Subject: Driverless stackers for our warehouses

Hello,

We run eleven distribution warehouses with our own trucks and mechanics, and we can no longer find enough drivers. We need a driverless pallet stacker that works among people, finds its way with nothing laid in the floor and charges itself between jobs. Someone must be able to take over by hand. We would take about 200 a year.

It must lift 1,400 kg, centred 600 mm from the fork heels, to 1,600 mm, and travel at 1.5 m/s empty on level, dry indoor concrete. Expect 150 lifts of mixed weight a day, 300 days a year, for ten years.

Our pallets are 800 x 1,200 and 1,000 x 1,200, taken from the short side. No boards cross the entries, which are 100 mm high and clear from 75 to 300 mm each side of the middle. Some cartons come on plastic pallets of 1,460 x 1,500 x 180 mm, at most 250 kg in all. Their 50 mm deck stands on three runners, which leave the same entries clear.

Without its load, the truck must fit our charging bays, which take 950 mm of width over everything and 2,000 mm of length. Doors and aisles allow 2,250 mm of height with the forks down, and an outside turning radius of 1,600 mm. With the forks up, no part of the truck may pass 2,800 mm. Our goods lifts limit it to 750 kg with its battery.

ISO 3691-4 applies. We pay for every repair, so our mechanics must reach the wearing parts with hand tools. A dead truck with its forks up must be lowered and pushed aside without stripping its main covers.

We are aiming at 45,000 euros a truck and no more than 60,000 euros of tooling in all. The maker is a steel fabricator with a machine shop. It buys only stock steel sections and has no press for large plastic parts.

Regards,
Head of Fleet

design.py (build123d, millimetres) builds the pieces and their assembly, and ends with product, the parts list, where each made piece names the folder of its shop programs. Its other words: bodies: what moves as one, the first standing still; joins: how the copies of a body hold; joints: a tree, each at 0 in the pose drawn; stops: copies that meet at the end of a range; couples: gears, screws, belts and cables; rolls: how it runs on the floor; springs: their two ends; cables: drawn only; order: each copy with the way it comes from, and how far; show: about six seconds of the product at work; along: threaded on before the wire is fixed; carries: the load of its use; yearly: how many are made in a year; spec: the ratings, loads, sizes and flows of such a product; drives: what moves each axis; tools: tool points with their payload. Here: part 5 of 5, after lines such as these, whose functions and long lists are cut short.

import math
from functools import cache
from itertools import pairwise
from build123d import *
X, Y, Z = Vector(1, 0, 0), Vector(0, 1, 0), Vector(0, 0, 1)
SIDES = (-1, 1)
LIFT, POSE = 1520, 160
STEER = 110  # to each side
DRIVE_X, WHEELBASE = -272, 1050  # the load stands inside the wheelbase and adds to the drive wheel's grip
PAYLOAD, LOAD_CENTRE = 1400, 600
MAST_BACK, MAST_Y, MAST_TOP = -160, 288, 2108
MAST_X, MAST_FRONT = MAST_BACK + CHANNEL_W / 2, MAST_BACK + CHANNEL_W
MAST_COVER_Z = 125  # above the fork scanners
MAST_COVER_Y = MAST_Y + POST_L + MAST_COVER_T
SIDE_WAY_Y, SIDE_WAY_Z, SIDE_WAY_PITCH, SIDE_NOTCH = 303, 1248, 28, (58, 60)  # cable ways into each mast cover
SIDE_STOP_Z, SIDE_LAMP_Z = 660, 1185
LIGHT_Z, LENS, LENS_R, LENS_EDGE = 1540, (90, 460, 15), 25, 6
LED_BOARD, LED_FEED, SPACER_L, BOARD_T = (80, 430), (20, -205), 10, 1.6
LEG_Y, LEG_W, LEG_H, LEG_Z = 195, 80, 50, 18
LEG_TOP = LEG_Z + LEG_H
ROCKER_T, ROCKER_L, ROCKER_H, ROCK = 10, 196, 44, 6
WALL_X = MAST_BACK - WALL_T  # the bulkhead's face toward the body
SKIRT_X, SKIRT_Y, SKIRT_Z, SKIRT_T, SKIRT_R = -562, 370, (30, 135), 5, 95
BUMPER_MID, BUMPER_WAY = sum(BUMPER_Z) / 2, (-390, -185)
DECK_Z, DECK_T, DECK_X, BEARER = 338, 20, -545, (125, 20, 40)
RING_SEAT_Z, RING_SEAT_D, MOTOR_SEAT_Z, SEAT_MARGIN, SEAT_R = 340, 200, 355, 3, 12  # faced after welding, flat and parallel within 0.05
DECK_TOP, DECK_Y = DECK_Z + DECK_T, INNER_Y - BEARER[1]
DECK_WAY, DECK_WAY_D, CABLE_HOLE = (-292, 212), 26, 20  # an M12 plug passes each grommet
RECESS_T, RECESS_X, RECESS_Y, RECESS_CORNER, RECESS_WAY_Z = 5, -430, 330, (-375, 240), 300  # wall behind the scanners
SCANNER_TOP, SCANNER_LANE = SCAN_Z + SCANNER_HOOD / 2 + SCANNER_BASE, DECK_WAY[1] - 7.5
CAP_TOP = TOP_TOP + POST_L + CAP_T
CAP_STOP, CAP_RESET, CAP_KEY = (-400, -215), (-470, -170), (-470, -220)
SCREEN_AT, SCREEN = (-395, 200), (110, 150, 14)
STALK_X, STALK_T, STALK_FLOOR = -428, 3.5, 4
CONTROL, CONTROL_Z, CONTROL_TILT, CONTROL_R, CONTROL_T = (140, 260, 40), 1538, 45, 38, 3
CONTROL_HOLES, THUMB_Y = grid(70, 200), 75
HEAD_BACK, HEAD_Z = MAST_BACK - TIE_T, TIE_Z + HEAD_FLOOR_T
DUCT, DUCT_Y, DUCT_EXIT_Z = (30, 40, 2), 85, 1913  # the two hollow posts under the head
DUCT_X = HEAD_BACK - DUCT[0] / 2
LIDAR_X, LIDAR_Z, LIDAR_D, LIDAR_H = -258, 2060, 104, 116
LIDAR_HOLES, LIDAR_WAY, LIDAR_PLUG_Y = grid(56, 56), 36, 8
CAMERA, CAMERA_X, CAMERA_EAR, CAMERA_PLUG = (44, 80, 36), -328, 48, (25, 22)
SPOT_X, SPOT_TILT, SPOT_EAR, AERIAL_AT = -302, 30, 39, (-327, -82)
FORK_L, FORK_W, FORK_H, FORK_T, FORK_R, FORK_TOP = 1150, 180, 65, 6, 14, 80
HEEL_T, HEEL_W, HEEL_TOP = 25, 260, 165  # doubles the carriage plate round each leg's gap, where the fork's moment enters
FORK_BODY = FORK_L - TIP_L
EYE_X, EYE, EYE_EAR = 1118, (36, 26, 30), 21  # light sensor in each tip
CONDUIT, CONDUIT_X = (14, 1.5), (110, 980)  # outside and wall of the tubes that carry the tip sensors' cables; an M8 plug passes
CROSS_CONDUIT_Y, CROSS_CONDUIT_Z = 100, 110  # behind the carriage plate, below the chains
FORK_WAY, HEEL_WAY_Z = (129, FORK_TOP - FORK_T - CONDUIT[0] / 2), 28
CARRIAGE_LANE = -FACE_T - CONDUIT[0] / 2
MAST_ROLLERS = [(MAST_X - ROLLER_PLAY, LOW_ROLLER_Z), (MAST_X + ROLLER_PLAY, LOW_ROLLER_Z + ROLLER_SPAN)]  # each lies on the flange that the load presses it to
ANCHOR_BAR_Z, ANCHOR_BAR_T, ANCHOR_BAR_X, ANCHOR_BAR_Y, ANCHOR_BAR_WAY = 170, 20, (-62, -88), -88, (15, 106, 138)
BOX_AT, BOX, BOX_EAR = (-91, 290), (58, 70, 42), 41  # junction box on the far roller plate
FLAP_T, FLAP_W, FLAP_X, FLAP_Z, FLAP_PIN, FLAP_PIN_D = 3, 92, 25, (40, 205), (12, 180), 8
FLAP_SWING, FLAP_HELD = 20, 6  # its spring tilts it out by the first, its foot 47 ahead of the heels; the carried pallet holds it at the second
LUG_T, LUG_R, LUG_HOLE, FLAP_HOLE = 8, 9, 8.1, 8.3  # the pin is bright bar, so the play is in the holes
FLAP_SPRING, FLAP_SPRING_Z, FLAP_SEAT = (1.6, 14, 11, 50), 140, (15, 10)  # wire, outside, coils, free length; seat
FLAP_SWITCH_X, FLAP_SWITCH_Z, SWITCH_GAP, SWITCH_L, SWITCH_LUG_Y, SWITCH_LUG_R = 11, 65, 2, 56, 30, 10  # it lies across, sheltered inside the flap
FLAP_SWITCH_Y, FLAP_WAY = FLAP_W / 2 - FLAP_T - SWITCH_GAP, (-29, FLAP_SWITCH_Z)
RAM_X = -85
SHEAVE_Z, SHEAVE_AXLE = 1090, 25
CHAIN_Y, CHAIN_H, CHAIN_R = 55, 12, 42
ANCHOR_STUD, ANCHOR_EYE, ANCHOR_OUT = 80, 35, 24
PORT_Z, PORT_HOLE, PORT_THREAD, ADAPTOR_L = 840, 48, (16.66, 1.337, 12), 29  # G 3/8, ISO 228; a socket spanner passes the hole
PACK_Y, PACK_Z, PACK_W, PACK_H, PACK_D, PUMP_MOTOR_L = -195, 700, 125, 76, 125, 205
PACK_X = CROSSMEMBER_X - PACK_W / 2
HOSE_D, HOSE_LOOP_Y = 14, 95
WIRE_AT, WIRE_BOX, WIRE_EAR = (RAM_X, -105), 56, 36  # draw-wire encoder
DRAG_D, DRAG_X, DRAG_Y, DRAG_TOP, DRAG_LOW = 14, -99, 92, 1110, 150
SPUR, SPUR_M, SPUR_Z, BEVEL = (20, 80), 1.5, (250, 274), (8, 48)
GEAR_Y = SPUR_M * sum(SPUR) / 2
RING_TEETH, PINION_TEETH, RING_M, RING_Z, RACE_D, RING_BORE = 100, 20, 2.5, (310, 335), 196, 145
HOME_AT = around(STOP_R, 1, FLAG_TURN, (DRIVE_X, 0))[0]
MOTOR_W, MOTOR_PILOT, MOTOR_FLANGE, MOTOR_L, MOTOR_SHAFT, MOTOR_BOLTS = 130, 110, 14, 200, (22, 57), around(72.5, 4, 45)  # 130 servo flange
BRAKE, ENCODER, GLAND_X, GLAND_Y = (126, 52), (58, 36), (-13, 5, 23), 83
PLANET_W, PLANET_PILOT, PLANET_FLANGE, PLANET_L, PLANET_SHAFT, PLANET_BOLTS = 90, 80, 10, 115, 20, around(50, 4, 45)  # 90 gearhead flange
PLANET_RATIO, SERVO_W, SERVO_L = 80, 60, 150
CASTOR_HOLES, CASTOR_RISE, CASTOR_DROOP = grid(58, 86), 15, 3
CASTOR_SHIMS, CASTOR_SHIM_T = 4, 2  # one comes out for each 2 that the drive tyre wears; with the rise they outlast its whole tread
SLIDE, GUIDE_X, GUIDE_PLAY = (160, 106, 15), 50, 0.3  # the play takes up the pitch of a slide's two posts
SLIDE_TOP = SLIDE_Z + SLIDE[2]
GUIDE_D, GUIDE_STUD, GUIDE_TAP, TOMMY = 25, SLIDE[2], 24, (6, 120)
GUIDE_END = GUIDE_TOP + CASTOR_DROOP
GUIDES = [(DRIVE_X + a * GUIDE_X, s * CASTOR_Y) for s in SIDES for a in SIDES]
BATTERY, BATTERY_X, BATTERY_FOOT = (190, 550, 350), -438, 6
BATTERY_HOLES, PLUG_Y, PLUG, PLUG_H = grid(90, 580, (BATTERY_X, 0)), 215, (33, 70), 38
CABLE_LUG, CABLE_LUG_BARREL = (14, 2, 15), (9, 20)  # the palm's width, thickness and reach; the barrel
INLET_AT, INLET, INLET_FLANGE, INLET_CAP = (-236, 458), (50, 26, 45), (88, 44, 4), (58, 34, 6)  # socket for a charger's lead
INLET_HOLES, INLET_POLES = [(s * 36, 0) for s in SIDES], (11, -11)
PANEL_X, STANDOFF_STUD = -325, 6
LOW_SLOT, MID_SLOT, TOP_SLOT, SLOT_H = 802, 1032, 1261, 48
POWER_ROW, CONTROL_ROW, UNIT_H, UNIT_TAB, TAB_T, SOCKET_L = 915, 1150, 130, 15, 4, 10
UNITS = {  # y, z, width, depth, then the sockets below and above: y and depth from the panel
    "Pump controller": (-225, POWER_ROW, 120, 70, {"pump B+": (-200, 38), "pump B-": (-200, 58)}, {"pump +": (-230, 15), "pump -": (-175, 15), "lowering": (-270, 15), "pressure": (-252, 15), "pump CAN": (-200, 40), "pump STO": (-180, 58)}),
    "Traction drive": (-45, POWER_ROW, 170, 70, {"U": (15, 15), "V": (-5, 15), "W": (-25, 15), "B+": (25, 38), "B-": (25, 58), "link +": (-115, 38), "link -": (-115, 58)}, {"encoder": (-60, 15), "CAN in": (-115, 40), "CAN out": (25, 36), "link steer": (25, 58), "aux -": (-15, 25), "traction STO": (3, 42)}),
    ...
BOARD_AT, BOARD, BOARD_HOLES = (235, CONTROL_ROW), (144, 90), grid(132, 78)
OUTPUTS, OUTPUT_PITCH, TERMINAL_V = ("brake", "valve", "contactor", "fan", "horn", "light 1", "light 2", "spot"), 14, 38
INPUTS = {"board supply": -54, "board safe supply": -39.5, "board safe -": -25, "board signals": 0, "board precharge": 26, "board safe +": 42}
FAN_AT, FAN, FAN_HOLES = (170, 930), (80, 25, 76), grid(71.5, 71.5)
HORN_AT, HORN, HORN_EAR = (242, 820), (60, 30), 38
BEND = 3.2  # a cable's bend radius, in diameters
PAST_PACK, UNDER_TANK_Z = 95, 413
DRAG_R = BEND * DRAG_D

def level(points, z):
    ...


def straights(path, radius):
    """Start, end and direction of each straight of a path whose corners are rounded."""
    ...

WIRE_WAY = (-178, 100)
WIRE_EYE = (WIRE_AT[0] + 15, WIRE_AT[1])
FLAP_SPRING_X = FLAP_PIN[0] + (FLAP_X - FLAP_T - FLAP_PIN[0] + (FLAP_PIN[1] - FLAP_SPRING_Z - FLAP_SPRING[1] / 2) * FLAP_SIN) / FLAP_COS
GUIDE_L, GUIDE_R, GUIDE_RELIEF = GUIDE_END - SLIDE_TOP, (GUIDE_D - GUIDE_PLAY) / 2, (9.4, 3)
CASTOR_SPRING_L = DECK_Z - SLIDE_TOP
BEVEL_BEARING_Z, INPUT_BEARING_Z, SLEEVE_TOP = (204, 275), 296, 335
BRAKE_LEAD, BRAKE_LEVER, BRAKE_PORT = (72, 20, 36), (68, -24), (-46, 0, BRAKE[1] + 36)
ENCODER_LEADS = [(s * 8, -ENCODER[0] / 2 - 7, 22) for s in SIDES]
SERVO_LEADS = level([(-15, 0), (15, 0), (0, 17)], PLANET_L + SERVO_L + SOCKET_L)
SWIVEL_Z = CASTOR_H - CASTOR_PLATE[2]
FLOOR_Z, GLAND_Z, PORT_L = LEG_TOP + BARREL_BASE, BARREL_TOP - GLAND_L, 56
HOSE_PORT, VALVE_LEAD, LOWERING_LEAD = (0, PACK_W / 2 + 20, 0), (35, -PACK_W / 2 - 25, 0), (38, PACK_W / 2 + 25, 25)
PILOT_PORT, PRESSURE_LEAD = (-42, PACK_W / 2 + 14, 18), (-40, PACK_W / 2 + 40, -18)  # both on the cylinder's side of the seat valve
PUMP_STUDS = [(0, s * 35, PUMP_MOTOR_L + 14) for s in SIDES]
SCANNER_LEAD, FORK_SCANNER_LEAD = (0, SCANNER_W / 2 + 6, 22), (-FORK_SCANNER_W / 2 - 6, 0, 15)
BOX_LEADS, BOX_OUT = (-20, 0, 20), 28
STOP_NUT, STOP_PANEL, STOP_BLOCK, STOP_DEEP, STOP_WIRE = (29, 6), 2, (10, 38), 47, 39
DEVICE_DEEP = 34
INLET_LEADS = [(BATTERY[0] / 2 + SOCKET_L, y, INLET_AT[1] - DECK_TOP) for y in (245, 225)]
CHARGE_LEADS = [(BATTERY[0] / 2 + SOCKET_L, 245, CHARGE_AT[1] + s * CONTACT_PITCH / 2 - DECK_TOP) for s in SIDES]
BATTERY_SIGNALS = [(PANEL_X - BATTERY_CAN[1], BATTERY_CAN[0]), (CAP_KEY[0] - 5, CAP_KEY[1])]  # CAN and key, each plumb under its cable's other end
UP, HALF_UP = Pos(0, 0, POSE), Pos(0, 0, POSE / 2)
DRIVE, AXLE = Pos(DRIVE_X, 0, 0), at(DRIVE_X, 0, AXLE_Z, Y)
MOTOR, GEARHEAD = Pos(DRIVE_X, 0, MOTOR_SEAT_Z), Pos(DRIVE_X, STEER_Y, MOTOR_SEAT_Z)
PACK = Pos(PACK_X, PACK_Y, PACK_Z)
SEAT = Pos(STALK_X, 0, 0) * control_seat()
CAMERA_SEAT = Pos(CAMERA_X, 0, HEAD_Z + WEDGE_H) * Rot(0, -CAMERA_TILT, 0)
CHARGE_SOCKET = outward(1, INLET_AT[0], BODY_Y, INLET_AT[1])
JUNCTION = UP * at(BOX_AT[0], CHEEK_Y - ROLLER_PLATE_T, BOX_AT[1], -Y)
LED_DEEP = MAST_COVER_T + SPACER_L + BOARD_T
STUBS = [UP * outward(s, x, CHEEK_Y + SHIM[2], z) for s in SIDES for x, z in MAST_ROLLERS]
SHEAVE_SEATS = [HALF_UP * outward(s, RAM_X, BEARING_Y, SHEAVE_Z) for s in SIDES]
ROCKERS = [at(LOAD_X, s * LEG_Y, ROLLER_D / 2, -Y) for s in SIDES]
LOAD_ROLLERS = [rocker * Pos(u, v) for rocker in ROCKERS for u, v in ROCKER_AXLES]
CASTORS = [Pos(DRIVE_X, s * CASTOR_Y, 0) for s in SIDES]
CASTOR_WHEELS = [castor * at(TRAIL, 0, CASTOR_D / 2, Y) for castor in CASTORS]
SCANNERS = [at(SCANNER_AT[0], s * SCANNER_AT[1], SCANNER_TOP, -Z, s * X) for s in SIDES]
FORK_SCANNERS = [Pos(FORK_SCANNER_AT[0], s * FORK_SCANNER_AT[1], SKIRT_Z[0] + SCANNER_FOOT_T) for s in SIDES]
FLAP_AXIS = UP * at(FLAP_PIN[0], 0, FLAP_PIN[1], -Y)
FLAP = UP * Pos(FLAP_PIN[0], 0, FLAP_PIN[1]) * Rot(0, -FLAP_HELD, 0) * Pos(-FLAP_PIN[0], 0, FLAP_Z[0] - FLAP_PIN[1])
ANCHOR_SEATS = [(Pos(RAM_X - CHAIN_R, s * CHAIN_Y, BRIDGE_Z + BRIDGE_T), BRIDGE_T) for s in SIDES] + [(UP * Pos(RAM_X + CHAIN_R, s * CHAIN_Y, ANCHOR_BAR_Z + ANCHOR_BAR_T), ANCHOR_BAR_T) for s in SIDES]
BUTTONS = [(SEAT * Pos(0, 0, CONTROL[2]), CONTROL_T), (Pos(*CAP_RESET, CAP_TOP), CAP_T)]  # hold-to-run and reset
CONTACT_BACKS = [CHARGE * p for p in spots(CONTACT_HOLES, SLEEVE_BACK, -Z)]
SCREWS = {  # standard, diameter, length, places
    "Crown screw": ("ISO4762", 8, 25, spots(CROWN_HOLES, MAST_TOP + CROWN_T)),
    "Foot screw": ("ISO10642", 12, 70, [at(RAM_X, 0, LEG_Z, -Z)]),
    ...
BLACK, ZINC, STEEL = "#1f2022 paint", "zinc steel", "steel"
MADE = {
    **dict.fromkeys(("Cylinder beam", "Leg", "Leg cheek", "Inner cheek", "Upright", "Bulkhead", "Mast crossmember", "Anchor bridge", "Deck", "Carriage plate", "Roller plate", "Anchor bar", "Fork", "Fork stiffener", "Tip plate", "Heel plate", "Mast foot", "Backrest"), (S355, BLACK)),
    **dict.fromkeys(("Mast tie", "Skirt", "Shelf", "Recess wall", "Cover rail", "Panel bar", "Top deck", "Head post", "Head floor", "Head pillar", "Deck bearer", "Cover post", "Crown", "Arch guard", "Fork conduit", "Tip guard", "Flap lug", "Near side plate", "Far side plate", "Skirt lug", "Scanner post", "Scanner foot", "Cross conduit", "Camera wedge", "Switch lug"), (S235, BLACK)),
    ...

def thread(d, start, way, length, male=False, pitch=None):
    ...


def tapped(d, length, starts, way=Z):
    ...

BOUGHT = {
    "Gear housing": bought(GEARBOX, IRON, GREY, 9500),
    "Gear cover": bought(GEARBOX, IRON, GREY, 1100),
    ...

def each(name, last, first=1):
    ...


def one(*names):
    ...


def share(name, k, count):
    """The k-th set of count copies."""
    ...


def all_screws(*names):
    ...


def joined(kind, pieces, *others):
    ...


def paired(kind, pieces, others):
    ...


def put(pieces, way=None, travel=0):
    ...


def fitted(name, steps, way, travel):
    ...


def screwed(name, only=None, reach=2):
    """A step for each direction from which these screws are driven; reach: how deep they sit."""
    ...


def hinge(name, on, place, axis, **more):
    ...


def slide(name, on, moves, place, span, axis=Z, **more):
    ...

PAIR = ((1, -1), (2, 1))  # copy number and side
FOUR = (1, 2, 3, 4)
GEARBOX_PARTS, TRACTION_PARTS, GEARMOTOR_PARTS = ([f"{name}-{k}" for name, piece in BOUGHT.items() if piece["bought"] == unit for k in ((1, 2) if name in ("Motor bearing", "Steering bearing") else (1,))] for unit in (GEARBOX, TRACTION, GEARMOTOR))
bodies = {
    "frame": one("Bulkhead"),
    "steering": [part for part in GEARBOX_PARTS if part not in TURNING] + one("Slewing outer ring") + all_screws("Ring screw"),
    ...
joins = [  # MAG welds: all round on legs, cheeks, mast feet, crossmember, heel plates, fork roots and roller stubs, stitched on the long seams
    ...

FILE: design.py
    *paired("weld", each("Deck bearer", 2), one("Near side plate", "Far side plate")),
    ["Recess wall-1", "Deck-1", "weld"],
    *paired("weld", each("Cover rail", 2), one("Near side plate", "Far side plate")),
    *joined("weld", each("Panel bar", 2), *each("Cover rail", 2)),
    *joined("weld", each("Head post", 2), "Top deck-1", "Head floor-1"),
    *joined("weld", one("Mast tie") + each("Head pillar", 2) + each("Camera wedge", 2), "Head floor-1"),
    *paired("weld", each("Cover post", 14), ["Upright-1"] * 4 + ["Upright-2"] * 4 + ["Top deck-1"] * 6),
    *joined("weld", one("Backrest", "Anchor bar", "Cross conduit", "Switch lug") + each("Roller plate", 2) + each("Heel plate", 2) + each("Fork", 2) + each("Flap lug", 2), "Carriage plate-1"),
    *[join for name in ("Heel plate", "Fork conduit") for join in paired("weld", each(name, 2), each("Fork", 2))],
    *paired("weld", each("Fork stiffener", 4), ["Heel plate-1"] * 2 + ["Heel plate-2"] * 2),
    *joined("weld", each("Roller plate", 2), "Anchor bar-1"),
    *paired("weld", each("Fork stiffener", 4), ["Fork-1", "Fork-1", "Fork-2", "Fork-2"]),
    *paired("weld", each("Tip plate", 2), each("Fork", 2)),
    *paired("weld", each("Tip guard", 2), each("Tip plate", 2)),
    *paired("weld", each("Fork stiffener", 4), ["Tip guard-1"] * 2 + ["Tip guard-2"] * 2),
    *paired("weld", each("Roller stub", 4), ["Roller plate-1"] * 2 + ["Roller plate-2"] * 2),
    *joined("press", each("Castor sleeve", 4) + one("Centring ring"), "Deck-1"),
    *paired("press", each("Castor bush", 8), each("Castor sleeve", 4) * 2),
    *paired("press", each("Rocker bush", 4), each("Rocker plate", 4)),
    *[join for k, _ in PAIR for join in joined("press", share("Roller axle", k, 2), *share("Rocker plate", k, 2))],
    *[join for k, _ in PAIR for join in joined("press", share("Sheave outer ring", k, 2), f"Sheave-{k}")],
    *joined("press", each("Insert", 4), "Hand control-1"),  # knurled and melted in
    *[join for name in ("Wide reflector", "Narrow reflector") for join in paired("glue", each(name, 2), one("Near mast cover", "Far mast cover"))],
    *paired("snap", each("Pivot circlip", 4), ["Pivot pin-1"] * 2 + ["Pivot pin-2"] * 2),
    *joined("snap", each("Sheave circlip", 2), "Sheave axle-1"),
    ["Aerial-1", "Head floor-1", "glue"],
    ["Battery plug-1", "Battery-1", "press"],  # its contact springs hold it, and a hand pulls it
]

joints = [
    hinge("steering", "frame", DRIVE * Pos(0, 0, RING_Z[0]), Z, range=[-STEER, STEER]),
    hinge("traction", "steering", AXLE, Y),
    hinge("bevel shaft", "steering", DRIVE * Pos(0, GEAR_Y, SPUR_Z[0]), Z),
    hinge("traction rotor", "steering", DRIVE * Pos(0, 0, INPUT_BEARING_Z), Z),
    hinge("steering pinion", "frame", GEARHEAD, Z),
    hinge("steering rotor", "frame", GEARHEAD * Pos(0, 0, PLANET_L), Z),
    slide("lift", "frame", "carriage", UP * Pos(MAST_X, 0, MAST_ROLLERS[0][1]), [-POSE, LIFT - POSE]),
    slide("ram", "frame", "ram", Pos(RAM_X, 0, GLAND_Z), [-POSE / 2, (LIFT - POSE) / 2]),
    slide("pallet", "carriage", "pallet", UP * Pos(LOAD_CENTRE, 0, FORK_TOP), [0, FORK_L], X, comes_out=True),  # it only lies on the forks, which draw out of it
    hinge("flap", "carriage", FLAP_AXIS, Y, range=[FLAP_HELD - FLAP_SWING, FLAP_HELD], after={"pallet": 50}),
    *[hinge(f"sheave {k}", "ram", SHEAVE_SEATS[k - 1], Y) for k, _ in PAIR],
    *[hinge(f"mast roller {k}", "carriage", STUBS[k - 1], Y) for k in FOUR],
    *[hinge(f"rocker {k}", "frame", ROCKERS[k - 1], Y, range=[-ROCK, ROCK], holds_by="load") for k, _ in PAIR],
    *[hinge(f"load roller {k}", f"rocker {(k + 1) // 2}", LOAD_ROLLERS[k - 1], Y) for k in FOUR],
    *[slide(f"castor slide {k}", "frame", f"castor slide {k}", CASTORS[k - 1] * Pos(0, 0, DECK_Z), [-CASTOR_DROOP, CASTOR_RISE]) for k, _ in PAIR],
    *[hinge(f"castor swivel {k}", f"castor slide {k}", CASTORS[k - 1] * Pos(0, 0, SWIVEL_Z), Z) for k, _ in PAIR],
    *[hinge(f"castor wheel {k}", f"castor swivel {k}", CASTOR_WHEELS[k - 1], Y) for k, _ in PAIR],
]

couples = [
    {"follows": "bevel shaft", "drive": "traction", "ratio": BEVEL[1] / BEVEL[0], "between": one("Bevel shaft", "Wheel shaft"), "unit": True},
    {"follows": "traction rotor", "drive": "bevel shaft", "ratio": -SPUR[1] / SPUR[0], "between": one("Input pinion", "Bevel shaft")},
    {"follows": "steering pinion", "drive": "steering", "ratio": -RING_TEETH / PINION_TEETH, "between": one("Steering pinion", "Slewing outer ring")},
    {"follows": "steering rotor", "drive": "steering pinion", "ratio": PLANET_RATIO, "between": one("Steering rotor", "Steering carrier"), "unit": True},
    {"follows": "ram", "drive": "lift", "ratio": 0.5, "cable": True},  # it is the ram that drives the forks, through the two chains
    *[{"follows": f"mast roller {k}", "drive": "lift", "between": [f"Mast roller-{k}", f"Upright-{(k + 1) // 2}"], "friction": True} for k in FOUR],
]

stops = [
    {"joint": "lift", "at": -POSE, "between": ["Roller plate-1", "Leg-1"]},
    {"joint": "lift", "at": LIFT - POSE, "between": ["Roller plate-1", "Buffer-1"]},
    *[{"joint": "flap", "at": FLAP_HELD - tilt, "between": one("Pallet flap", "Carriage plate")} for tilt in (FLAP_SWING, 0)],
    *[{"joint": f"rocker {k}", "at": s * ROCK, "between": [f"Rocker plate-{2 * k}", f"Leg-{k}"]} for k, _ in PAIR for s in SIDES],
    *[{"joint": f"castor slide {k}", "at": rise, "between": [copy, f"Castor sleeve-{2 * k}"]} for k, _ in PAIR for rise, copy in ((-CASTOR_DROOP, f"Post washer-{2 * k}"), (CASTOR_RISE, f"Castor slide-{k}"))],
]

springs = [
    *[{"copy": f"Castor spring-{k}", "from": ["frame", [*GUIDES[k - 1], SLIDE_TOP + CASTOR_SPRING_L]], "to": [f"castor slide {(k + 1) // 2}", [*GUIDES[k - 1], SLIDE_TOP]]} for k in FOUR],
    {"copy": "Flap spring-1", "from": ["carriage", [-FLAP_SEAT[1], 0, FLAP_SPRING_Z + POSE]], "to": ["flap", [FLAP_SPRING_X, 0, FLAP_SPRING_Z + POSE]]},
]


def rocker_steps(k):
    plates, bushes, rollers = share("Rocker plate", k, 2), share("Rocker bush", k, 2), (2 * k - 1, 2 * k)
    return [
        *fitted(f"rocker {k}", [
            put(plates[:1]), put(bushes[:1], -Y, 15), put(share("Roller axle", k, 2), -Y, 15),
            *[put([f"Roller {part}-{n}" for part in ("sleeve", "core", "tyre")], -Y, 75) for n in rollers],
            put(plates[1:], -Y, 15), put(bushes[1:], -Y, 15),
        ], Z, 100),
        put([f"Pivot pin-{k}"], -Y, 135), put([f"Pivot circlip-{2 * k - 1}"], -Y, 10), put([f"Pivot circlip-{2 * k}"], Y, 10),
        *screwed("Pivot screw", share("Pivot screw", k, 2), 5),
    ]


def castor_steps(k):
    return [
        *fitted(f"castor {k}", [
            put([f"Castor slide-{k}"]), put(share("Castor post", k, 2), Z, 15), *[put([shim], -Z, 10) for shim in share("Castor shim", k, CASTOR_SHIMS)],
            put([f"Castor {part}-{k}" for part in ("plate", "fork", "hub", "tyre")], -Z, 20), *[step for side in (0, 1) for step in screwed("Castor screw", share("Castor screw", k, 4)[side::2])],
            put(share("Castor spring", k, 2), Z, GUIDE_L + 10),
        ], -Z, GUIDE_END + 10),
        put(share("Post washer", k, 2), Z, 10), *screwed("Post screw", share("Post screw", k, 2)),
    ]


def sheave_steps(k, side):
    rings = [[f"Sheave inner ring-{n}", f"Sheave outer ring-{n}"] for n in (2 * k - 1, 2 * k)]
    return [
        put([f"Sheave spacer-{k}"], side * Y, 45),
        *fitted(f"sheave {k}", [put([f"Sheave-{k}"]), *[put(ring, side * Y, 40) for ring in rings]], side * Y, 45),
        put([f"Sheave circlip-{k}"], side * Y, 12),
    ]


def anchor_steps(k):
    return [*fitted(f"anchor {k}", [put([f"Chain anchor-{k}"]), put([f"Anchor lock nut-{k}"], -Z, 70)], Z, 60), put([f"Anchor nut-{k}"], -Z, 40)]


def stop_steps(k, out):
    return [put([f"Stop body-{k}", f"Stop head-{k}"], out, 20), put([f"Stop nut-{k}"], -out, 55), put([f"Stop contacts-{k}"], -out, 45)]


def mast_cover_steps(k, side, name):
    out = side * Y
    return [
        *fitted(f"mast cover {k}", [
            put(one(name)), put([f"Light lens-{k}"], out, 20), put(share("Light spacer", k, 8), -out, 50), put([f"LED board-{k}"], -out, 50),
            *screwed("Light screw", share("Light screw", k, 8)),
            *stop_steps(k, out), put([f"Side lamp-{k}"], out, 40), put([f"Panel nut-{k}"], -out, 50),
            put([f"Wide reflector-{k}", f"Narrow reflector-{k}"], out, 10),
        ], out, 70),
        *screwed("Mast cover screw", share("Mast cover screw", k, 4)),
    ]


order = [
    # The chassis is welded, faced and bored at the deck's seats, reamed at its pivots and coated
    put(one("Cylinder beam")),
    *[step for k, side in PAIR for step in (put([f"Leg-{k}"], side * Y, 50), put([f"Leg cheek-{k}", f"Inner cheek-{k}"], Z, 60), put([f"Upright-{k}"], side * Y, 50), put([f"Mast foot-{k}"], -Z, 50), put(share("Cover post", k, 4), side * Y, 20))],
    put(one("Mast tie", "Mast crossmember"), -X, 50), put(one("Bulkhead"), -X, 50), put(one("Anchor bridge") + each("Arch guard", 2), X, 150),
    *[put([f"Scanner foot-{k}"], side * Y, 100) for k, side in PAIR],
    put(one("Shelf"), -X, 450), put(each("Skirt lug", 4), -Z, 140), put(each("Scanner post", 4), Z, 20), put(one("Recess wall"), Z, 60), put(one("Deck"), -X, 420),
    *[put([f"Deck bearer-{k}"], side * Y, 30) for k, side in PAIR], put(one("Near side plate"), -Y, 50), put(one("Far side plate"), Y, 50), put(each("Cover rail", 2), Z, 1150),
    put(each("Panel bar", 2), Z, 700), put(one("Top deck"), Z, 80), put(each("Cover post", 14, 9), Z, 20),
    put(each("Head post", 2), -X, 50), put(one("Head floor"), -X, 50), put(each("Head pillar", 2) + each("Camera wedge", 2), Z, 20),
    # Wheels
    *rocker_steps(1), *rocker_steps(2),
    *[step for k in FOUR for step in fitted(f"castor guide {k}", [put([f"Castor sleeve-{k}"]), put([f"Castor bush-{k}"], -Z, 30), put([f"Castor bush-{k + 4}"], Z, 30)], -Z, 240)],
    *castor_steps(1), *castor_steps(2),
    # Drive and steering
    put(one("Centring ring"), -Z, 20), *screwed("Steering stop"),
    *fitted("drive unit", [
        put(GEARBOX_PARTS), put(one("Wheel centre", "Drive tyre"), -Y, 80), *screwed("Wheel screw"),
        put(one("Slewing inner ring", "Slewing outer ring"), Z, 50), *screwed("Ring screw"),
    ], -Z, 360),
    *screwed("Deck screw", reach=20), *fitted("home switch", [put(one("Home switch")), put(["Switch nut-1"], -Z, 25)], Z, 25),
    *fitted("traction motor", [put(TRACTION_PARTS), put(one("Motor key"), X, 15)], Z, 70), *screwed("Motor screw", reach=280),
    *fitted("steering motor", [put(GEARMOTOR_PARTS), put(one("Pinion key"), X, 15), put(one("Steering pinion"), -Z, 45), put(one("Pinion washer"), -Z, 10), *screwed("Pinion screw")], Z, 70),
    *screwed("Gearhead screw", reach=280),
    # Lift
    put(one("Height encoder"), Z, 20), *screwed("Encoder screw"),
    {"put": one("Pack manifold", "Pack tank", "Pack motor"), "path": [[-3, 0, 0], [0, 0, 330], [-420, 0, 0]]}, *screwed("Pack screw"),
    put(one("Cylinder barrel", "Cylinder plunger"), Z, 2040), *screwed("Foot screw"), put(one("Port adaptor"), -X, 30),
    *anchor_steps(1), *anchor_steps(2),
    *fitted("carriage", [
        put(one("Carriage plate")), put(each("Roller plate", 2), -X, 30), put(one("Anchor bar"), -X, 150), put(one("Backrest"), Z, 30),
        put(each("Heel plate", 2), X, 30), put(each("Fork stiffener", 4), X, 30), {"put": each("Fork", 2), "path": [[45, 0, 0], [0, 0, 100]]}, put(each("Fork conduit", 2), -Z, 70), put(one("Cross conduit"), -X, 20),
        put(each("Tip plate", 2), X, 30), put(each("Tip guard", 2), -Z, 30), put(each("Flap lug", 2) + one("Switch lug"), X, 30),
        *[put(share(name, k, 2), side * Y, 40) for name in ("Roller shim", "Roller stub", "Mast roller", "Side roller") for k, side in PAIR],
        put(one("Junction box"), -Y, 20), *screwed("Box screw"),
        put(one("Wire eye"), -Z, 15),
        put(each("Tip sensor", 2), -Z, 60), *screwed("Tip screw"),
        put(one("Carriage grommet"), X, 30), {"put": one("Pallet switch"), "path": [[0, -25, 0], [40, 0, 0]]}, {"put": ["Switch nut-2"], "path": [[0, 15, 0], [40, 0, 0]]}, put(one("Flap spring"), X, 50),
        *fitted("flap", [put(one("Pallet flap")), *screwed("Flap screw"), put(one("Flap nut"), -FLAP.x_axis.direction, 15)], X, 50), put(one("Flap pin"), -Y, 125),
        put(["Flap circlip-1"], -Y, 10), put(["Flap circlip-2"], Y, 10),
        *anchor_steps(3), *anchor_steps(4),
    ], Z, 1940),
    *fitted("crosshead", [put(one("Crosshead")), put(one("Sheave axle"), Y, 120), *screwed("Crosshead screw", ["Crosshead screw-1"]), *sheave_steps(*PAIR[0]), *sheave_steps(*PAIR[1])], Z, 985),
    *screwed("Crosshead screw", ["Crosshead screw-2"]), put(one("Chain keeper"), Z, 80), *screwed("Keeper screw"),
    put(one("Crown"), Z, 20), *screwed("Crown screw"), put(each("Buffer", 2), -Z, 15),
    put(one("Mast screen"), -Y, 650), put(each("Cover washer", 18, 13), -X, 10), *screwed("Mast screen screw"),
    # Electrics
    put(each("Post grommet", 2) + each("Plate grommet", 8, 2), -X, 15), put(["Plate grommet-1", *each("Deck grommet", 2)], Z, 25),
    put(one("Fan", "Horn", "Chain socket"), -X, 40), *screwed("Fan screw"), *screwed("Horn screw"),
    *fitted("charging contacts", [
        put(one("Charge block")), put(each("Contact sleeve", 4), -Y, 20), put(each("Charge contact", 2), Y, 15), *screwed("Contact screw"),
        put(each("Cable lug", 2), -Y, 20), put(each("Contact washer", 4), -Y, 20), put(each("Contact nut", 4), -Y, 20),
    ], Y, 30),
    *screwed("Charge screw"), put(one("Charge socket"), Y, 55), *screwed("Socket screw"),
    put(one("Battery"), -X, 220), *screwed("Battery screw"),
    *fitted("panel", [
        put(one("Electrical panel")), put(one(*UNITS), -X, 20), *screwed("Unit screw"),
        put(each("Standoff", 4), -X, 10), put(one("Output board"), -X, 20), *screwed("Board screw"),
    ], -X, 260),
    *screwed("Panel screw"), put(one("Battery plug"), Z, 25),
    *[{"put": [f"Safety scanner-{k}", f"Safety scanner hood-{k}"], "path": [[0, 0, 45], [-150, 0, 0]]} for k, _ in PAIR], *screwed("Scanner screw"),
    *[put([f"Fork scanner-{k}", f"Fork scanner hood-{k}"], side * Y, 100) for k, side in PAIR], *screwed("Fork scanner screw"),
    *fitted("skirt", [put(one("Skirt")), put(one("Bumper rail", "Bumper"), -X, 420), *screwed("Bumper rail screw"), *screwed("Bumper screw")], -X, 430), *screwed("Skirt screw"),
    # Head
    put(one("Camera", "Aerial"), Z, 40), *screwed("Camera screw"), put(one("Spot lamp"), -Z, 20), *screwed("Spot screw"),
    *fitted("lidar", [put(one("Scanner stool")), put(one("Lidar base", "Lidar hood"), Z, 25), *screwed("Lidar screw")], Z, 150), *screwed("Stool screw"),
    put(one("Head shell"), Z, 240), put(each("Cover washer", 2), Z, 10), *screwed("Head screw"),
    # Covers
    *mast_cover_steps(*PAIR[0], "Near mast cover"), *mast_cover_steps(*PAIR[1], "Far mast cover"),
    put(one("Red trim"), Z, 70), *screwed("Trim screw"),
    *fitted("cap", [
        put(one("Cap")), put(one("Screen", "Screen glass"), Z, 20), *screwed("Screen screw"),
        *stop_steps(3, Z), put(["Push button-2", "Key switch-1"], Z, 40), put(each("Panel nut", 7, 6), -Z, 50),
    ], Z, 70),
    put(each("Cover washer", 4, 3), Z, 10), *screwed("Cap screw"), put(one("Control stalk"), Z, 20), *screwed("Stalk screw"),
    *fitted("hand control", [
        put(one("Hand control")), put(each("Insert", 4), -SEAT.z_axis.direction, 12),
        put(each("Thumb stick", 2) + one("Push button"), SEAT.z_axis.direction, 40), put(each("Panel nut", 5, 3), -SEAT.z_axis.direction, 45),
    ], SEAT.z_axis.direction, 20),
    *[step for side in (0, 1) for step in screwed("Control screw", all_screws("Control screw")[side::2])],
    *[put([f"Hatch cover-{k}"], side * Y, 20) for k, side in PAIR], *screwed("Hatch screw"),
    put(one("Apron"), -X, 260), *screwed("Apron screw"), put(one("Front cover"), -X, 260),
    put(each("Cover washer", 8, 5), -Y, 10), put(each("Cover washer", 12, 9), Y, 10), *screwed("Cover screw"),
    put(one("Pallet", "Cartons"), X, 1200),
]


def points(d, corners, body="frame"):
    """The points of a cable of diameter d that is bent round these corners."""
    through = []
    for start, end, way in straights(corners, BEND * d):
        through += [[body, list(point), list(way)] for point in ((start, end) if (end - start).dot(way) > 1 else (end,))]
    return through


def cable(d, colour, *corners, body="frame"):
    return {"d": d, "finish": f"{colour} rubber", "through": points(d, corners, body)}


def world(place, point):
    return (place * Pos(*point)).position


BOARD_OUT = PANEL_X - SPACER_L - BOARD_T - 4  # the wire entries of the board's terminals
SOCKET = {
    **{key: Vector(PANEL_X - w, y, z + s * (UNIT_H / 2 + SOCKET_L)) for _, z, _, _, *rows in UNITS.values() for s, row in zip(SIDES, rows) for key, (y, w) in row.items()},
    **{key: Vector(BOARD_OUT, BOARD_AT[0] + (k - 3.5) * OUTPUT_PITCH, BOARD_AT[1] - TERMINAL_V) for k, key in enumerate(OUTPUTS)},
    **{key: Vector(BOARD_OUT, BOARD_AT[0] - u, BOARD_AT[1] + TERMINAL_V) for key, u in INPUTS.items()},
}


def leave(key, z, *lanes):
    """From a socket straight to the height z, then back to each x of lanes."""
    socket = SOCKET[key]
    return [socket, *[(x, socket.Y, z) for x in (socket.X, *lanes)]]


def link(d, colour, a, b, z):
    """From one socket on the panel to another, crossing at the height z."""
    if abs(SOCKET[a].Y - SOCKET[b].Y) < 1:
        return cable(d, colour, SOCKET[a], SOCKET[b])
    return cable(d, colour, *leave(a, z), *leave(b, z)[::-1])


def drop(d, colour, key, slot, end):
    """From a socket back through a slot of the panel, across, and down onto end."""
    x, y, _ = end
    return cable(d, colour, *leave(key, slot, x), (x, y, slot), end)


def down_the_deck(key, slot, y, z=RECESS_WAY_Z):
    """Through the deck at y. On the near side the cables come down inboard of the power pack and cross under its tank."""
    x, under = DECK_WAY[0], UNDER_TANK_Z - y - DECK_WAY[1]
    way = [(x, y, slot)] if y > 0 else [(x, y + PAST_PACK, slot), (x, y + PAST_PACK, under), (x, y, under)]
    return [*leave(key, slot, x), *way, (x, y, z)]


def up_the_post(key, slot, y, top):
    return [*leave(key, slot), (DUCT_X, y, slot), (DUCT_X, y, top)]

def chain(side):
    y, z = side * CHAIN_Y, SHEAVE_Z + POSE / 2
    ends = [world(seat, (0, 0, ANCHOR_OUT + ANCHOR_EYE)) for seat, _ in ANCHOR_SEATS[side > 0::2]]
    wrap = [["ram", [RAM_X - CHAIN_R * math.cos(t), y, z + CHAIN_R * math.sin(t)], [math.sin(t), 0, math.cos(t)]] for t in (k * math.pi / 4 for k in range(5))]
    return {"d": CHAIN_H, "finish": "blackened steel", "through": [["frame", list(ends[0]), list(Z)], *wrap, ["carriage", list(ends[1]), list(-Z)]]}


DRAG_MID = DRAG_LOW + DRAG_R + POSE / 2
drag_chain = {"d": DRAG_D, "finish": "black plastic", "through": [
    *points(DRAG_D, [(MAST_BACK + 1, DRAG_Y, DRAG_TOP), (DRAG_X, DRAG_Y, DRAG_TOP), (DRAG_X, DRAG_Y, DRAG_TOP - DRAG_R)]),
    ["ram", [DRAG_X, DRAG_Y, DRAG_MID], list(-Z)], ["ram", [DRAG_X, DRAG_Y + DRAG_R, DRAG_MID - DRAG_R], list(Y)], ["ram", [DRAG_X, DRAG_Y + 2 * DRAG_R, DRAG_MID], list(Z)],
    ["carriage", [DRAG_X, DRAG_Y + 2 * DRAG_R, BOX_AT[1] - BOX[1] / 2 - SOCKET_L + POSE], list(Z)],
]}


def on_carriage(k, y, z, *corners):
    """From the k-th port of the junction box to the carriage plate, down it at y to z, and on through corners; all with the forks lowered."""
    port = world(JUNCTION, (BOX[0] / 2 + 6, BOX_LEADS[k], BOX_OUT))
    return cable(4, "yellow", port, (CARRIAGE_LANE, port.Y, port.Z), (CARRIAGE_LANE, y, port.Z), *[(u, v, w + POSE) for u, v, w in ((CARRIAGE_LANE, y, z), *corners)], body="carriage")


def along_fork(side):
    y, z, eye = side * FORK_WAY[0], FORK_WAY[1], FORK_TOP - FORK_T - EYE[2] / 2
    return [(HEEL_T + 10, y, HEEL_WAY_Z), (CONDUIT_X[0] - 15, y, z), (CONDUIT_X[1] + 15, y, z), (FORK_BODY, side * LEG_Y, eye), (EYE_X - EYE[0] / 2 - 5, side * LEG_Y, eye)]


def side_wiring(k, side):
    """Into a mast cover: the stop button, the light bar, and from that the side lamp."""
    y, low, high, board = side * SIDE_WAY_Y, SIDE_WAY_Z - SIDE_WAY_PITCH / 2, SIDE_WAY_Z + SIDE_WAY_PITCH / 2, side * (MAST_COVER_Y - LED_DEEP)
    feed, tap, pads = MAST_X - LED_FEED[0], MAST_X + LED_FEED[0], LIGHT_Z + LED_FEED[1]
    lane, stop = -250 - 8 * side, Vector(MAST_X - STOP_BLOCK[1] / 2, side * (MAST_COVER_Y - STOP_WIRE), SIDE_STOP_Z + STOP_BLOCK[0] / 2)
    across = [(lane, SOCKET[f"light {k}"].Y, CONTROL_ROW), (lane, side * 200, CONTROL_ROW), (lane, side * 200, high)]
    return [
        cable(5, "yellow", *leave(f"stop {k}", TOP_SLOT - 8, -295), (-295, stop.Y, low), (stop.X - 20, stop.Y, low), stop - 20 * X, stop),
        cable(4, "grey", *leave(f"light {k}", MID_SLOT + 12, lane), *across, (-200, y, high), (feed, y, high), (feed, y, pads), (feed, board, pads)),
        cable(4, "grey", (tap, board, pads), (tap, y, pads), (tap + 12, y + 6 * side, SIDE_STOP_Z + 600), (tap + 12, y + 6 * side, SIDE_LAMP_Z), (MAST_X + 11, y + 6 * side, SIDE_LAMP_Z)),
    ]


def to_scanner(k, side, slot):
    y, end = side * SCANNER_LANE, world(SCANNERS[k - 1], SCANNER_LEAD)
    return cable(5, "yellow", *down_the_deck(f"scanner {k}", slot, y), (end.X, y, RECESS_WAY_Z), (end.X, y, end.Z), end)


def to_fork_scanner(k, side):
    """Through the lower cable way and down inside the mast cover."""
    end, y, z = world(FORK_SCANNERS[k - 1], FORK_SCANNER_LEAD), side * (SIDE_WAY_Y + 3), SIDE_WAY_Z - SIDE_WAY_PITCH / 2
    x = end.X - 18
    return cable(5, "yellow", *leave(f"fork scanner {k}", TOP_SLOT, -303), (-303, y, z), (x, y, z), (x, y, MAST_COVER_Z), (x, end.Y, end.Z), end)


def to_lidar(d, colour, key, slot, y):
    side, z = math.copysign(LIDAR_PLUG_Y, y), HEAD_Z + 45
    return cable(d, colour, *up_the_post(key, slot, y, z), (DUCT_X, side, z), (LIDAR_X, side, z), (LIDAR_X, side, LIDAR_Z - 15))


def to_camera(d, colour, key, slot, y):
    end, knee = (world(CAMERA_SEAT, (CAMERA[0] / 2 + back, math.copysign(CAMERA_PLUG[0], y), CAMERA_PLUG[1])) for back in (6, 18))
    return cable(d, colour, *up_the_post(key, slot, y, knee.Z), (DUCT_X, knee.Y, knee.Z), knee, end)


def to_thumb(k, side):
    end, z = world(SEAT, (0, side * (THUMB_Y - 11), 14)), TOP_SLOT + 30 + 10 * k
    return cable(4, "grey", *leave(f"thumb {k}", z), (STALK_X - 3, 4 * side, z), (STALK_X - 3, 4 * side, CONTROL_Z - 60), (end.X, 26 * side, end.Z), end)


def to_hold_button():
    end, x, z = world(BUTTONS[0][0], (0, 0, -DEVICE_DEEP)), STALK_X + 6, TOP_SLOT + 56
    return cable(4, "yellow", *leave("hold", z), (x, 0, z), (x, 0, end.Z - x + end.X), end)


def to_cap(d, colour, key, z, end):
    return cable(d, colour, *leave(key, z), (*end[:2], z), end)


def to_battery(colour, start, lead):
    end = world(Pos(BATTERY_X, 0, DECK_TOP), lead)
    return cable(8, colour, start, (start.X, end.Y, end.Z), end)


PLUG_TOP = [Vector(BATTERY_X, PLUG_Y + s * PLUG[1] / 4, DECK_TOP + BATTERY[2] + PLUG_H) for s in SIDES]
PUMP_ENDS = [world(PACK, (x, y, z + PACK_H / 2)) for x, y, z in PUMP_STUDS]
ENCODER_END, SPEED_END = (world(MOTOR * Pos(0, 0, MOTOR_L + BRAKE[1]), lead) for lead in ENCODER_LEADS)
BRAKE_END, AMPLIFIER_END = (world(MOTOR * Pos(0, 0, MOTOR_L), point) for point in (BRAKE_LEAD, BRAKE_PORT))
VALVE_END, LOWERING_END, HOSE_END, PILOT_END, PRESSURE_END = (world(PACK, point) for point in (VALVE_LEAD, LOWERING_LEAD, HOSE_PORT, PILOT_PORT, PRESSURE_LEAD))
BATTERY_CAN_END, BATTERY_KEY_END = level(BATTERY_SIGNALS, DECK_TOP + BATTERY[2] + SOCKET_L)
WIRE_END = Vector(WIRE_AT[0], WIRE_AT[1] - WIRE_BOX / 2 - 8, WIRE_WAY[1] + 12)
LANE_X = WALL_X - 12  # small cables run down the bulkhead here

HOSE_R = (PORT_Z - PACK_Z) / 2
hose = {"d": HOSE_D, "finish": "black rubber", "through": [
    *points(HOSE_D, [(RAM_X - PORT_L - ADAPTOR_L, 0, PORT_Z), (PACK_X, 0, PORT_Z), (PACK_X, HOSE_LOOP_Y, PORT_Z)]),
    ["frame", [PACK_X, HOSE_LOOP_Y + HOSE_R, PORT_Z - HOSE_R], list(-Z)], *points(HOSE_D, [(PACK_X, HOSE_LOOP_Y, PACK_Z), HOSE_END]),
]}

# Supply rails
#   Battery 24 V, 400 A peak, isolated inside its case by the key switch: 350 A plug, 300 A fuse and 350 A main contactor, on 50 mm2.
#   The drives draw 295 A at their ratings; the vehicle controller shares out their current limits, 350 A in all.
#   Charging, 60 A on 16 mm2: the two side contacts are dead until the vehicle controller, docked, closes the battery's relay over CAN.
#   The socket under them leads straight to the battery's charger port: a charger's voltage wakes the protection board of a flat battery
#   with no controller running, and the battery keeps its isolating contactor open for as long as the charger is plugged in.
#   Switched 24 V: traction drive (120 A, 250 A peak), from it the pump controller (150 A); through a 40 A fuse the steering drive (25 A, 50 A peak).
#   The output board precharges this rail through 22 ohms for a second before the contactor closes.
#   Fused 24 V, 10 A, ahead of the contactor: the output board and from it the safety controller's two power outputs, and the converter.
#   Battery minus: to the traction drive, and from its stud to the pump controller, the steering drive and the fuse box's minus bar.
#   The cables of the battery, the drives' supplies and the minus bar are single cores; the light cables carry both poles. The chassis is no return.
#   Isolated 24 V, 6 A, from the converter: vehicle controller, safety controller, Ethernet switch, lidar and camera; the controllers feed their own sensors.
# Loads
#   Traction motor: traction drive, three phases; its encoder: traction drive. Brake (1.25 A): output board.
#   Steering motor, its absolute encoder and the home switch: steering drive.
#   Pump motor, proportional lowering valve (1.2 A) and pressure sensor: pump controller. The sensor weighs the load;
#   under 7 bar, half of the empty carriage's, the forks have landed, and lowering stops before the chains go slack.
#   Seat valve (0.8 A), contactor coil (0.5 A), fan, horn, lights and spot: output board.
#   Lidar, camera and safety controller: Ethernet switch. Aerial, screen and the battery's CAN (charge, temperature, warnings): vehicle controller.
#   Thumb sticks, one for travel and steering, one for lift and horn: vehicle controller.
#   Tip sensors and pallet switch: junction box, and the drag chain to the vehicle controller.
# Safety controller
#   In: stop buttons, reset, bumper, all four scanners, the key's mode, the hold-to-run button, the contactor's mirror contact,
#   and the second channels of wheel speed and steering angle, and the lift height.
#   Out: safe torque off of all three drives; and, on two outputs with a cable each, the plus and the minus of brake, seat valve and contactor coil.
#   Either of the two applies the brake and shuts the valve. Both are pulse-tested and read back; a short, or a welded contactor, bars the restart.
#   A scanner's field stops the truck on a watched ramp of 2.25 m/s2 at most before the brake falls in. Stop buttons, bumper and any fault leave the stop
#   to the brake, whose torque follows the load: 0.23 g empty, where the load rollers would lift at 0.30 g, and 0.13 g laden.
#   It switches the scanners' fields by speed, direction and steering angle. It allows 0.5 m/s2 in speeding up and sideways in a bend, and 0.3 m/s at most with the forks over 300,
#   forks first while they or the load hide the fork scanners, and in manual mode. There the hold-to-run button must be held, and the scanners' short fields
#   stay on: toward anyone in them it allows 0.15 m/s, which the bumper's travel covers.
# The vehicle controller works out the drive tyre's wear from wheel turns and lidar, and calls for a castor shim to come out at each 2 mm.
cables = [
    *[chain(s) for s in SIDES],
    drag_chain,
    {"d": 1, "finish": STEEL, "through": [["frame", [*WIRE_EYE, LEG_TOP + WIRE_BOX + 8], list(Z)], ["carriage", [*WIRE_EYE, ANCHOR_BAR_Z - 10 + POSE], list(Z)]]},
    hose,
    cable(6, "black", PILOT_END, PILOT_END + 26 * Y, *[(AMPLIFIER_END.X, y, PILOT_END.Z) for y in (PILOT_END.Y + 26, AMPLIFIER_END.Y)], AMPLIFIER_END),  # hose DN2, 400 bar, to the brake's amplifier
    cable(14, "red", PLUG_TOP[1], PLUG_TOP[1] + 50 * Z, *leave("fuse in", PLUG_TOP[1].Z + 50)[::-1]),
    cable(14, "black", PLUG_TOP[0], PLUG_TOP[0] + 46 * Z, *leave("B-", PLUG_TOP[0].Z + 46)[::-1]),
    link(14, "red", "fuse out", "fused in", MID_SLOT + 4),
    link(14, "red", "switched", "B+", LOW_SLOT - 8),
    link(12, "red", "link +", "pump B+", LOW_SLOT - 2),
    link(12, "black", "link -", "pump B-", LOW_SLOT - 2),
    link(8, "black", "link steer", "steer -", MID_SLOT - 14),
    link(8, "red", "tap", "tap in", LOW_SLOT + 10),
    link(8, "red", "steer fuse", "steer +", MID_SLOT - 14),
    cable(4, "red", *leave("board precharge", TOP_SLOT - 46), (PANEL_X - 76, SOCKET["precharge"].Y, TOP_SLOT - 46), (PANEL_X - 76, SOCKET["precharge"].Y, MID_SLOT + 6), *leave("precharge", MID_SLOT - 26)[::-1]),
    *[drop(9, "orange", phase, LOW_SLOT, (DRIVE_X + x, GLAND_Y, MOTOR_SEAT_Z + MOTOR_L)) for phase, x in zip("UVW", GLAND_X)],
    *[cable(10, colour, *leave(key, MID_SLOT - 6), (end.X, end.Y, MID_SLOT - 6), end) for key, colour, end in zip(("pump +", "pump -"), ("red", "black"), PUMP_ENDS)],
    drop(4, "grey", "lowering", MID_SLOT - 17, LOWERING_END),
    cable(4, "grey", *leave("pressure", MID_SLOT - 17, PRESSURE_END.X), *[(PRESSURE_END.X, PRESSURE_END.Y + 16, z) for z in (MID_SLOT - 17, PRESSURE_END.Z)], PRESSURE_END),
    *[drop(d, colour, key, LOW_SLOT, world(GEARHEAD, end)) for d, colour, key, end in zip((7, 4), ("orange", "green"), ("servo", "servo encoder"), SERVO_LEADS)],
    *[to_battery(colour, world(lug, (-CABLE_LUG[2], 0, CABLE_LUG_BARREL[1])), lead) for colour, lug, lead in zip(("black", "red"), CONTACT_BACKS[1::2], CHARGE_LEADS)],
    *[to_battery(colour, world(CHARGE_SOCKET, (pole, 0, -INLET[2])), lead) for colour, pole, lead in zip(("black", "red"), INLET_POLES, INLET_LEADS)],
    cable(6, "green", *leave("encoder", MID_SLOT - 12, ENCODER_END.X), (ENCODER_END.X, SOCKET["encoder"].Y, ENCODER_END.Z), ENCODER_END),
    cable(5, "yellow", *leave("speed", MID_SLOT - 6, SPEED_END.X), *[(SPEED_END.X, SOCKET["encoder"].Y, z) for z in (MID_SLOT - 6, SPEED_END.Z)], SPEED_END),
    drop(4, "yellow", "angle", MID_SLOT - 2, world(GEARHEAD, SERVO_LEADS[2])),
    cable(4, "grey", *leave("home", MID_SLOT + 8, LANE_X - 20), (LANE_X - 20, SOCKET["home"].Y, DECK_TOP + 65), (LANE_X - 20, HOME_AT[1], DECK_TOP + 65), (*HOME_AT, DECK_TOP + 65), (*HOME_AT, DECK_Z - SWITCH_GAP + SWITCH_L)),
    cable(4, "grey", *leave("brake", MID_SLOT, LANE_X - 8), (LANE_X - 8, BRAKE_END.Y, MID_SLOT), (LANE_X - 8, BRAKE_END.Y, BRAKE_END.Z), BRAKE_END),
    cable(4, "grey", *leave("valve", MID_SLOT, LANE_X), (LANE_X, VALVE_END.Y, MID_SLOT), (LANE_X, VALVE_END.Y, VALVE_END.Z), VALVE_END),
    link(4, "grey", "contactor", "coil", MID_SLOT),
    cable(4, "grey", *leave("fan", MID_SLOT, LANE_X), (LANE_X, SOCKET["fan"].Y, FAN_AT[1]), (LANE_X, FAN_AT[0] + FAN[0] / 2, FAN_AT[1])),
    cable(4, "grey", *leave("horn", MID_SLOT, LANE_X), (LANE_X, HORN_AT[0], HORN_AT[1] + HORN[0] / 2)),
    cable(4, "grey", *leave("spot", MID_SLOT, -220), (-220, SOCKET["spot"].Y, TOP_SLOT + 45), (DUCT_X, DUCT_Y, TOP_SLOT + 45), (DUCT_X, DUCT_Y, DUCT_EXIT_Z), (-225, DUCT_Y, DUCT_EXIT_Z), (-225, 0, DUCT_EXIT_Z), (SPOT_X + 28, 0, DUCT_EXIT_Z)),
    link(6, "black", "aux -", "minus bar", MID_SLOT - 20),
    link(6, "red", "aux 1", "converter in", MID_SLOT + 15),
    cable(6, "red", *leave("aux 2", TOP_SLOT - 20), *leave("board supply", TOP_SLOT - 20)[::-1]),
    link(6, "blue", "out 1", "controller in", MID_SLOT + 18),
    link(5, "blue", "out 2", "switch in", MID_SLOT + 22),
    link(5, "blue", "out 3", "safety in", MID_SLOT + 22),
    link(5, "purple", "CAN 1", "CAN in", MID_SLOT),
    link(5, "purple", "CAN 2", "pump CAN", MID_SLOT),
    link(5, "purple", "CAN out", "steer CAN", MID_SLOT - 15),
    link(5, "green", "uplink", "downlink", TOP_SLOT - 10),
    link(6, "grey", "outputs", "board signals", TOP_SLOT + 22),
    link(5, "red", "safe supply", "board safe supply", TOP_SLOT + 10),
    link(5, "yellow", "safe +", "board safe +", TOP_SLOT - 10),
    link(5, "yellow", "safe -", "board safe -", TOP_SLOT + 2),
    *[link(4, "yellow", f"STO {k}", f"{drive} STO", MID_SLOT + 2) for k, drive in enumerate(("traction", "steering", "pump"), 1)],
    link(4, "yellow", "feedback", "mirror", MID_SLOT + 6),
    link(5, "green", "safety link", "safety port", TOP_SLOT - 16),
    cable(5, "purple", SOCKET["battery CAN"], BATTERY_CAN_END),
    cable(4, "grey", (*BATTERY_KEY_END[:2], CAP_TOP - DEVICE_DEEP), BATTERY_KEY_END),
    *[wire for pair in PAIR for wire in side_wiring(*pair)],
    to_scanner(*PAIR[0], MID_SLOT + 6), to_scanner(*PAIR[1], MID_SLOT - 14), *[to_fork_scanner(*pair) for pair in PAIR],
    cable(4, "yellow", *down_the_deck("bumper", MID_SLOT + 12, -DECK_WAY[1], RECESS_WAY_Z - 20), (*BUMPER_WAY, RECESS_WAY_Z - 20), (*BUMPER_WAY, BUMPER_MID), (SKIRT_X, BUMPER_WAY[1], BUMPER_MID)),
    cable(4, "yellow", *down_the_deck("height", MID_SLOT + 18, -7 - DECK_WAY[1]), (LANE_X, WIRE_WAY[0], RECESS_WAY_Z), (LANE_X, *WIRE_WAY), (WIRE_END.X, *WIRE_WAY), (WIRE_END.X, WIRE_END.Y - 14, WIRE_END.Z), WIRE_END),
    cable(7, "purple", *leave("forks", MID_SLOT - 12, -280), (-280, SOCKET["forks"].Y, DRAG_TOP), (-280, DRAG_Y, DRAG_TOP), (WALL_X - 26, DRAG_Y, DRAG_TOP)),
    to_lidar(6, "green", "lidar", TOP_SLOT + 8, -DUCT_Y), to_lidar(4, "blue", "lidar supply", TOP_SLOT + 12, DUCT_Y - 6),
    to_camera(5, "green", "camera", TOP_SLOT + 8, 9 - DUCT_Y), to_camera(4, "blue", "camera supply", TOP_SLOT + 12, DUCT_Y - 12),
    cable(4, "black", *up_the_post("aerial", TOP_SLOT + 8, -9 - DUCT_Y, HEAD_Z + 70), (DUCT_X, -70, HEAD_Z + 70), (AERIAL_AT[0], -70, HEAD_Z + 70), (*AERIAL_AT, HEAD_Z + 40), (*AERIAL_AT, HEAD_Z + 15)),
    *[to_thumb(*pair) for pair in PAIR], to_hold_button(),
    to_cap(6, "grey", "screen", TOP_SLOT + 15, (*SCREEN_AT, CAP_TOP - SOCKET_L)),
    to_cap(5, "yellow", "stop 3", TOP_SLOT + 60, (*CAP_STOP, CAP_TOP - STOP_DEEP)),
    to_cap(4, "yellow", "reset", TOP_SLOT + 70, (*CAP_RESET, CAP_TOP - DEVICE_DEEP)),
    to_cap(4, "yellow", "mode", TOP_SLOT + 80, (CAP_KEY[0] + 5, CAP_KEY[1], CAP_TOP - DEVICE_DEEP)),
    on_carriage(0, FORK_WAY[0], HEEL_WAY_Z, *along_fork(1)),
    on_carriage(1, FORK_WAY[0] - 7, FLAP_SWITCH_Z, (CARRIAGE_LANE, *FLAP_WAY), (FLAP_SWITCH_X, *FLAP_WAY), (FLAP_SWITCH_X, FLAP_SWITCH_Y - SWITCH_L, FLAP_SWITCH_Z)),
    on_carriage(2, FORK_WAY[0] - 14, CROSS_CONDUIT_Z, *[(CARRIAGE_LANE, -FORK_WAY[0], z) for z in (CROSS_CONDUIT_Z, HEEL_WAY_Z)], *along_fork(-1)),
]


product = {
    "name": "Driverless pallet stacker",
    "yearly": 200,
    "pieces": {
        **{name: {"folder": name.lower().replace(" ", "_"), "material": material, "finish": finish} for name, (material, finish) in MADE.items()},
        **BOUGHT,
        **{name: {"bought": f"{standard} M{d}x{length}"} for name, (standard, d, length, _) in SCREWS.items()},
    },
    "bodies": bodies,
    "joins": joins,
    "joints": joints,
    "couples": couples,
    "stops": stops,
    "springs": springs,
    "drives": [
        {"joint": "traction", "by": one("Motor stator", "Motor rotor"), "rated": 175, "peak": 350, "speed": 750, "brake": True, "with": "steering"},  # 7.96 N m x 24 x 0.92; 1.5 m/s. Brake, tyre and rolling drag stop it with 13 % of its weight laden, and 23 % empty
        {"joint": "steering", "by": one("Steering motor", "Steering rotor"), "rated": 400, "peak": 800, "speed": 45},  # 1.27 N m x 400 x 0.8
        {"joint": "lift", "by": one("Cylinder barrel", "Cylinder plunger"), "rated": 17000, "peak": 19000, "speed": 170, "brake": True},  # 180 and 200 bar on 50 mm, halved by the chains; the brake is the pack's check and seat valve
    ],
    "tools": [{"on": "Fork-1", "at": [FLAP_X + LOAD_CENTRE, 0, FORK_TOP + POSE], "payload_kg": PAYLOAD}],  # with this load right up it bears a slope of 7 % sideways and 23 % forward; carried low, 16 % sideways
    "carries": [{"on": each("Fork", 2), "newtons": round(PAYLOAD * 9.81)}],
    "rolls": {"along": list(X), "driven_by": "traction", "wheels": [["traction", "Drive tyre-1"], *[[f"load roller {k}", f"Roller tyre-{k}"] for k in FOUR], *[[f"castor wheel {k}", f"Castor tyre-{k}"] for k, _ in PAIR]]},
    "cables": cables,
    "order": order,
    "show": [
        {"light": True, "seconds": 0.3},
        {"move": {"steering": 90, "castor swivel 1": 90, "castor swivel 2": 90}, "seconds": 0.8},
        {"move": {"steering": 0, "castor swivel 1": 0, "castor swivel 2": 0}, "seconds": 0.8},
        {"move": {"traction": 360}, "seconds": 1.3},
        {"move": {"lift": LIFT - POSE, **{f"sheave {k}": -math.degrees((LIFT - POSE) / 2 / CHAIN_R) for k, _ in PAIR}}, "seconds": 2},
        {"move": {"lift": 0, "sheave 1": 0, "sheave 2": 0}, "seconds": 1.5},
        {"move": {"traction": 0}, "seconds": 1.2},
    ],
    "spec": {"grams": 737000, "volts": 24, "ip": 20},
}
product["pieces"]["Castor post"]["threads"] = [thread(12, (0, 0, -GUIDE_RELIEF[1]), -Z, GUIDE_STUD - GUIDE_RELIEF[1], True)]
product["pieces"]["Castor slide"]["threads"] = tapped(12, SLIDE[2], [(s * GUIDE_X, 0, 0) for s in SIDES])
product["pieces"]["Deck"]["threads"] = [thread(12, (*HOME_AT, 0), Z, DECK_T, pitch=1)]
product["pieces"]["Switch lug"]["threads"] = [thread(12, (0, 0, 0), Z, LUG_T, pitch=1)]
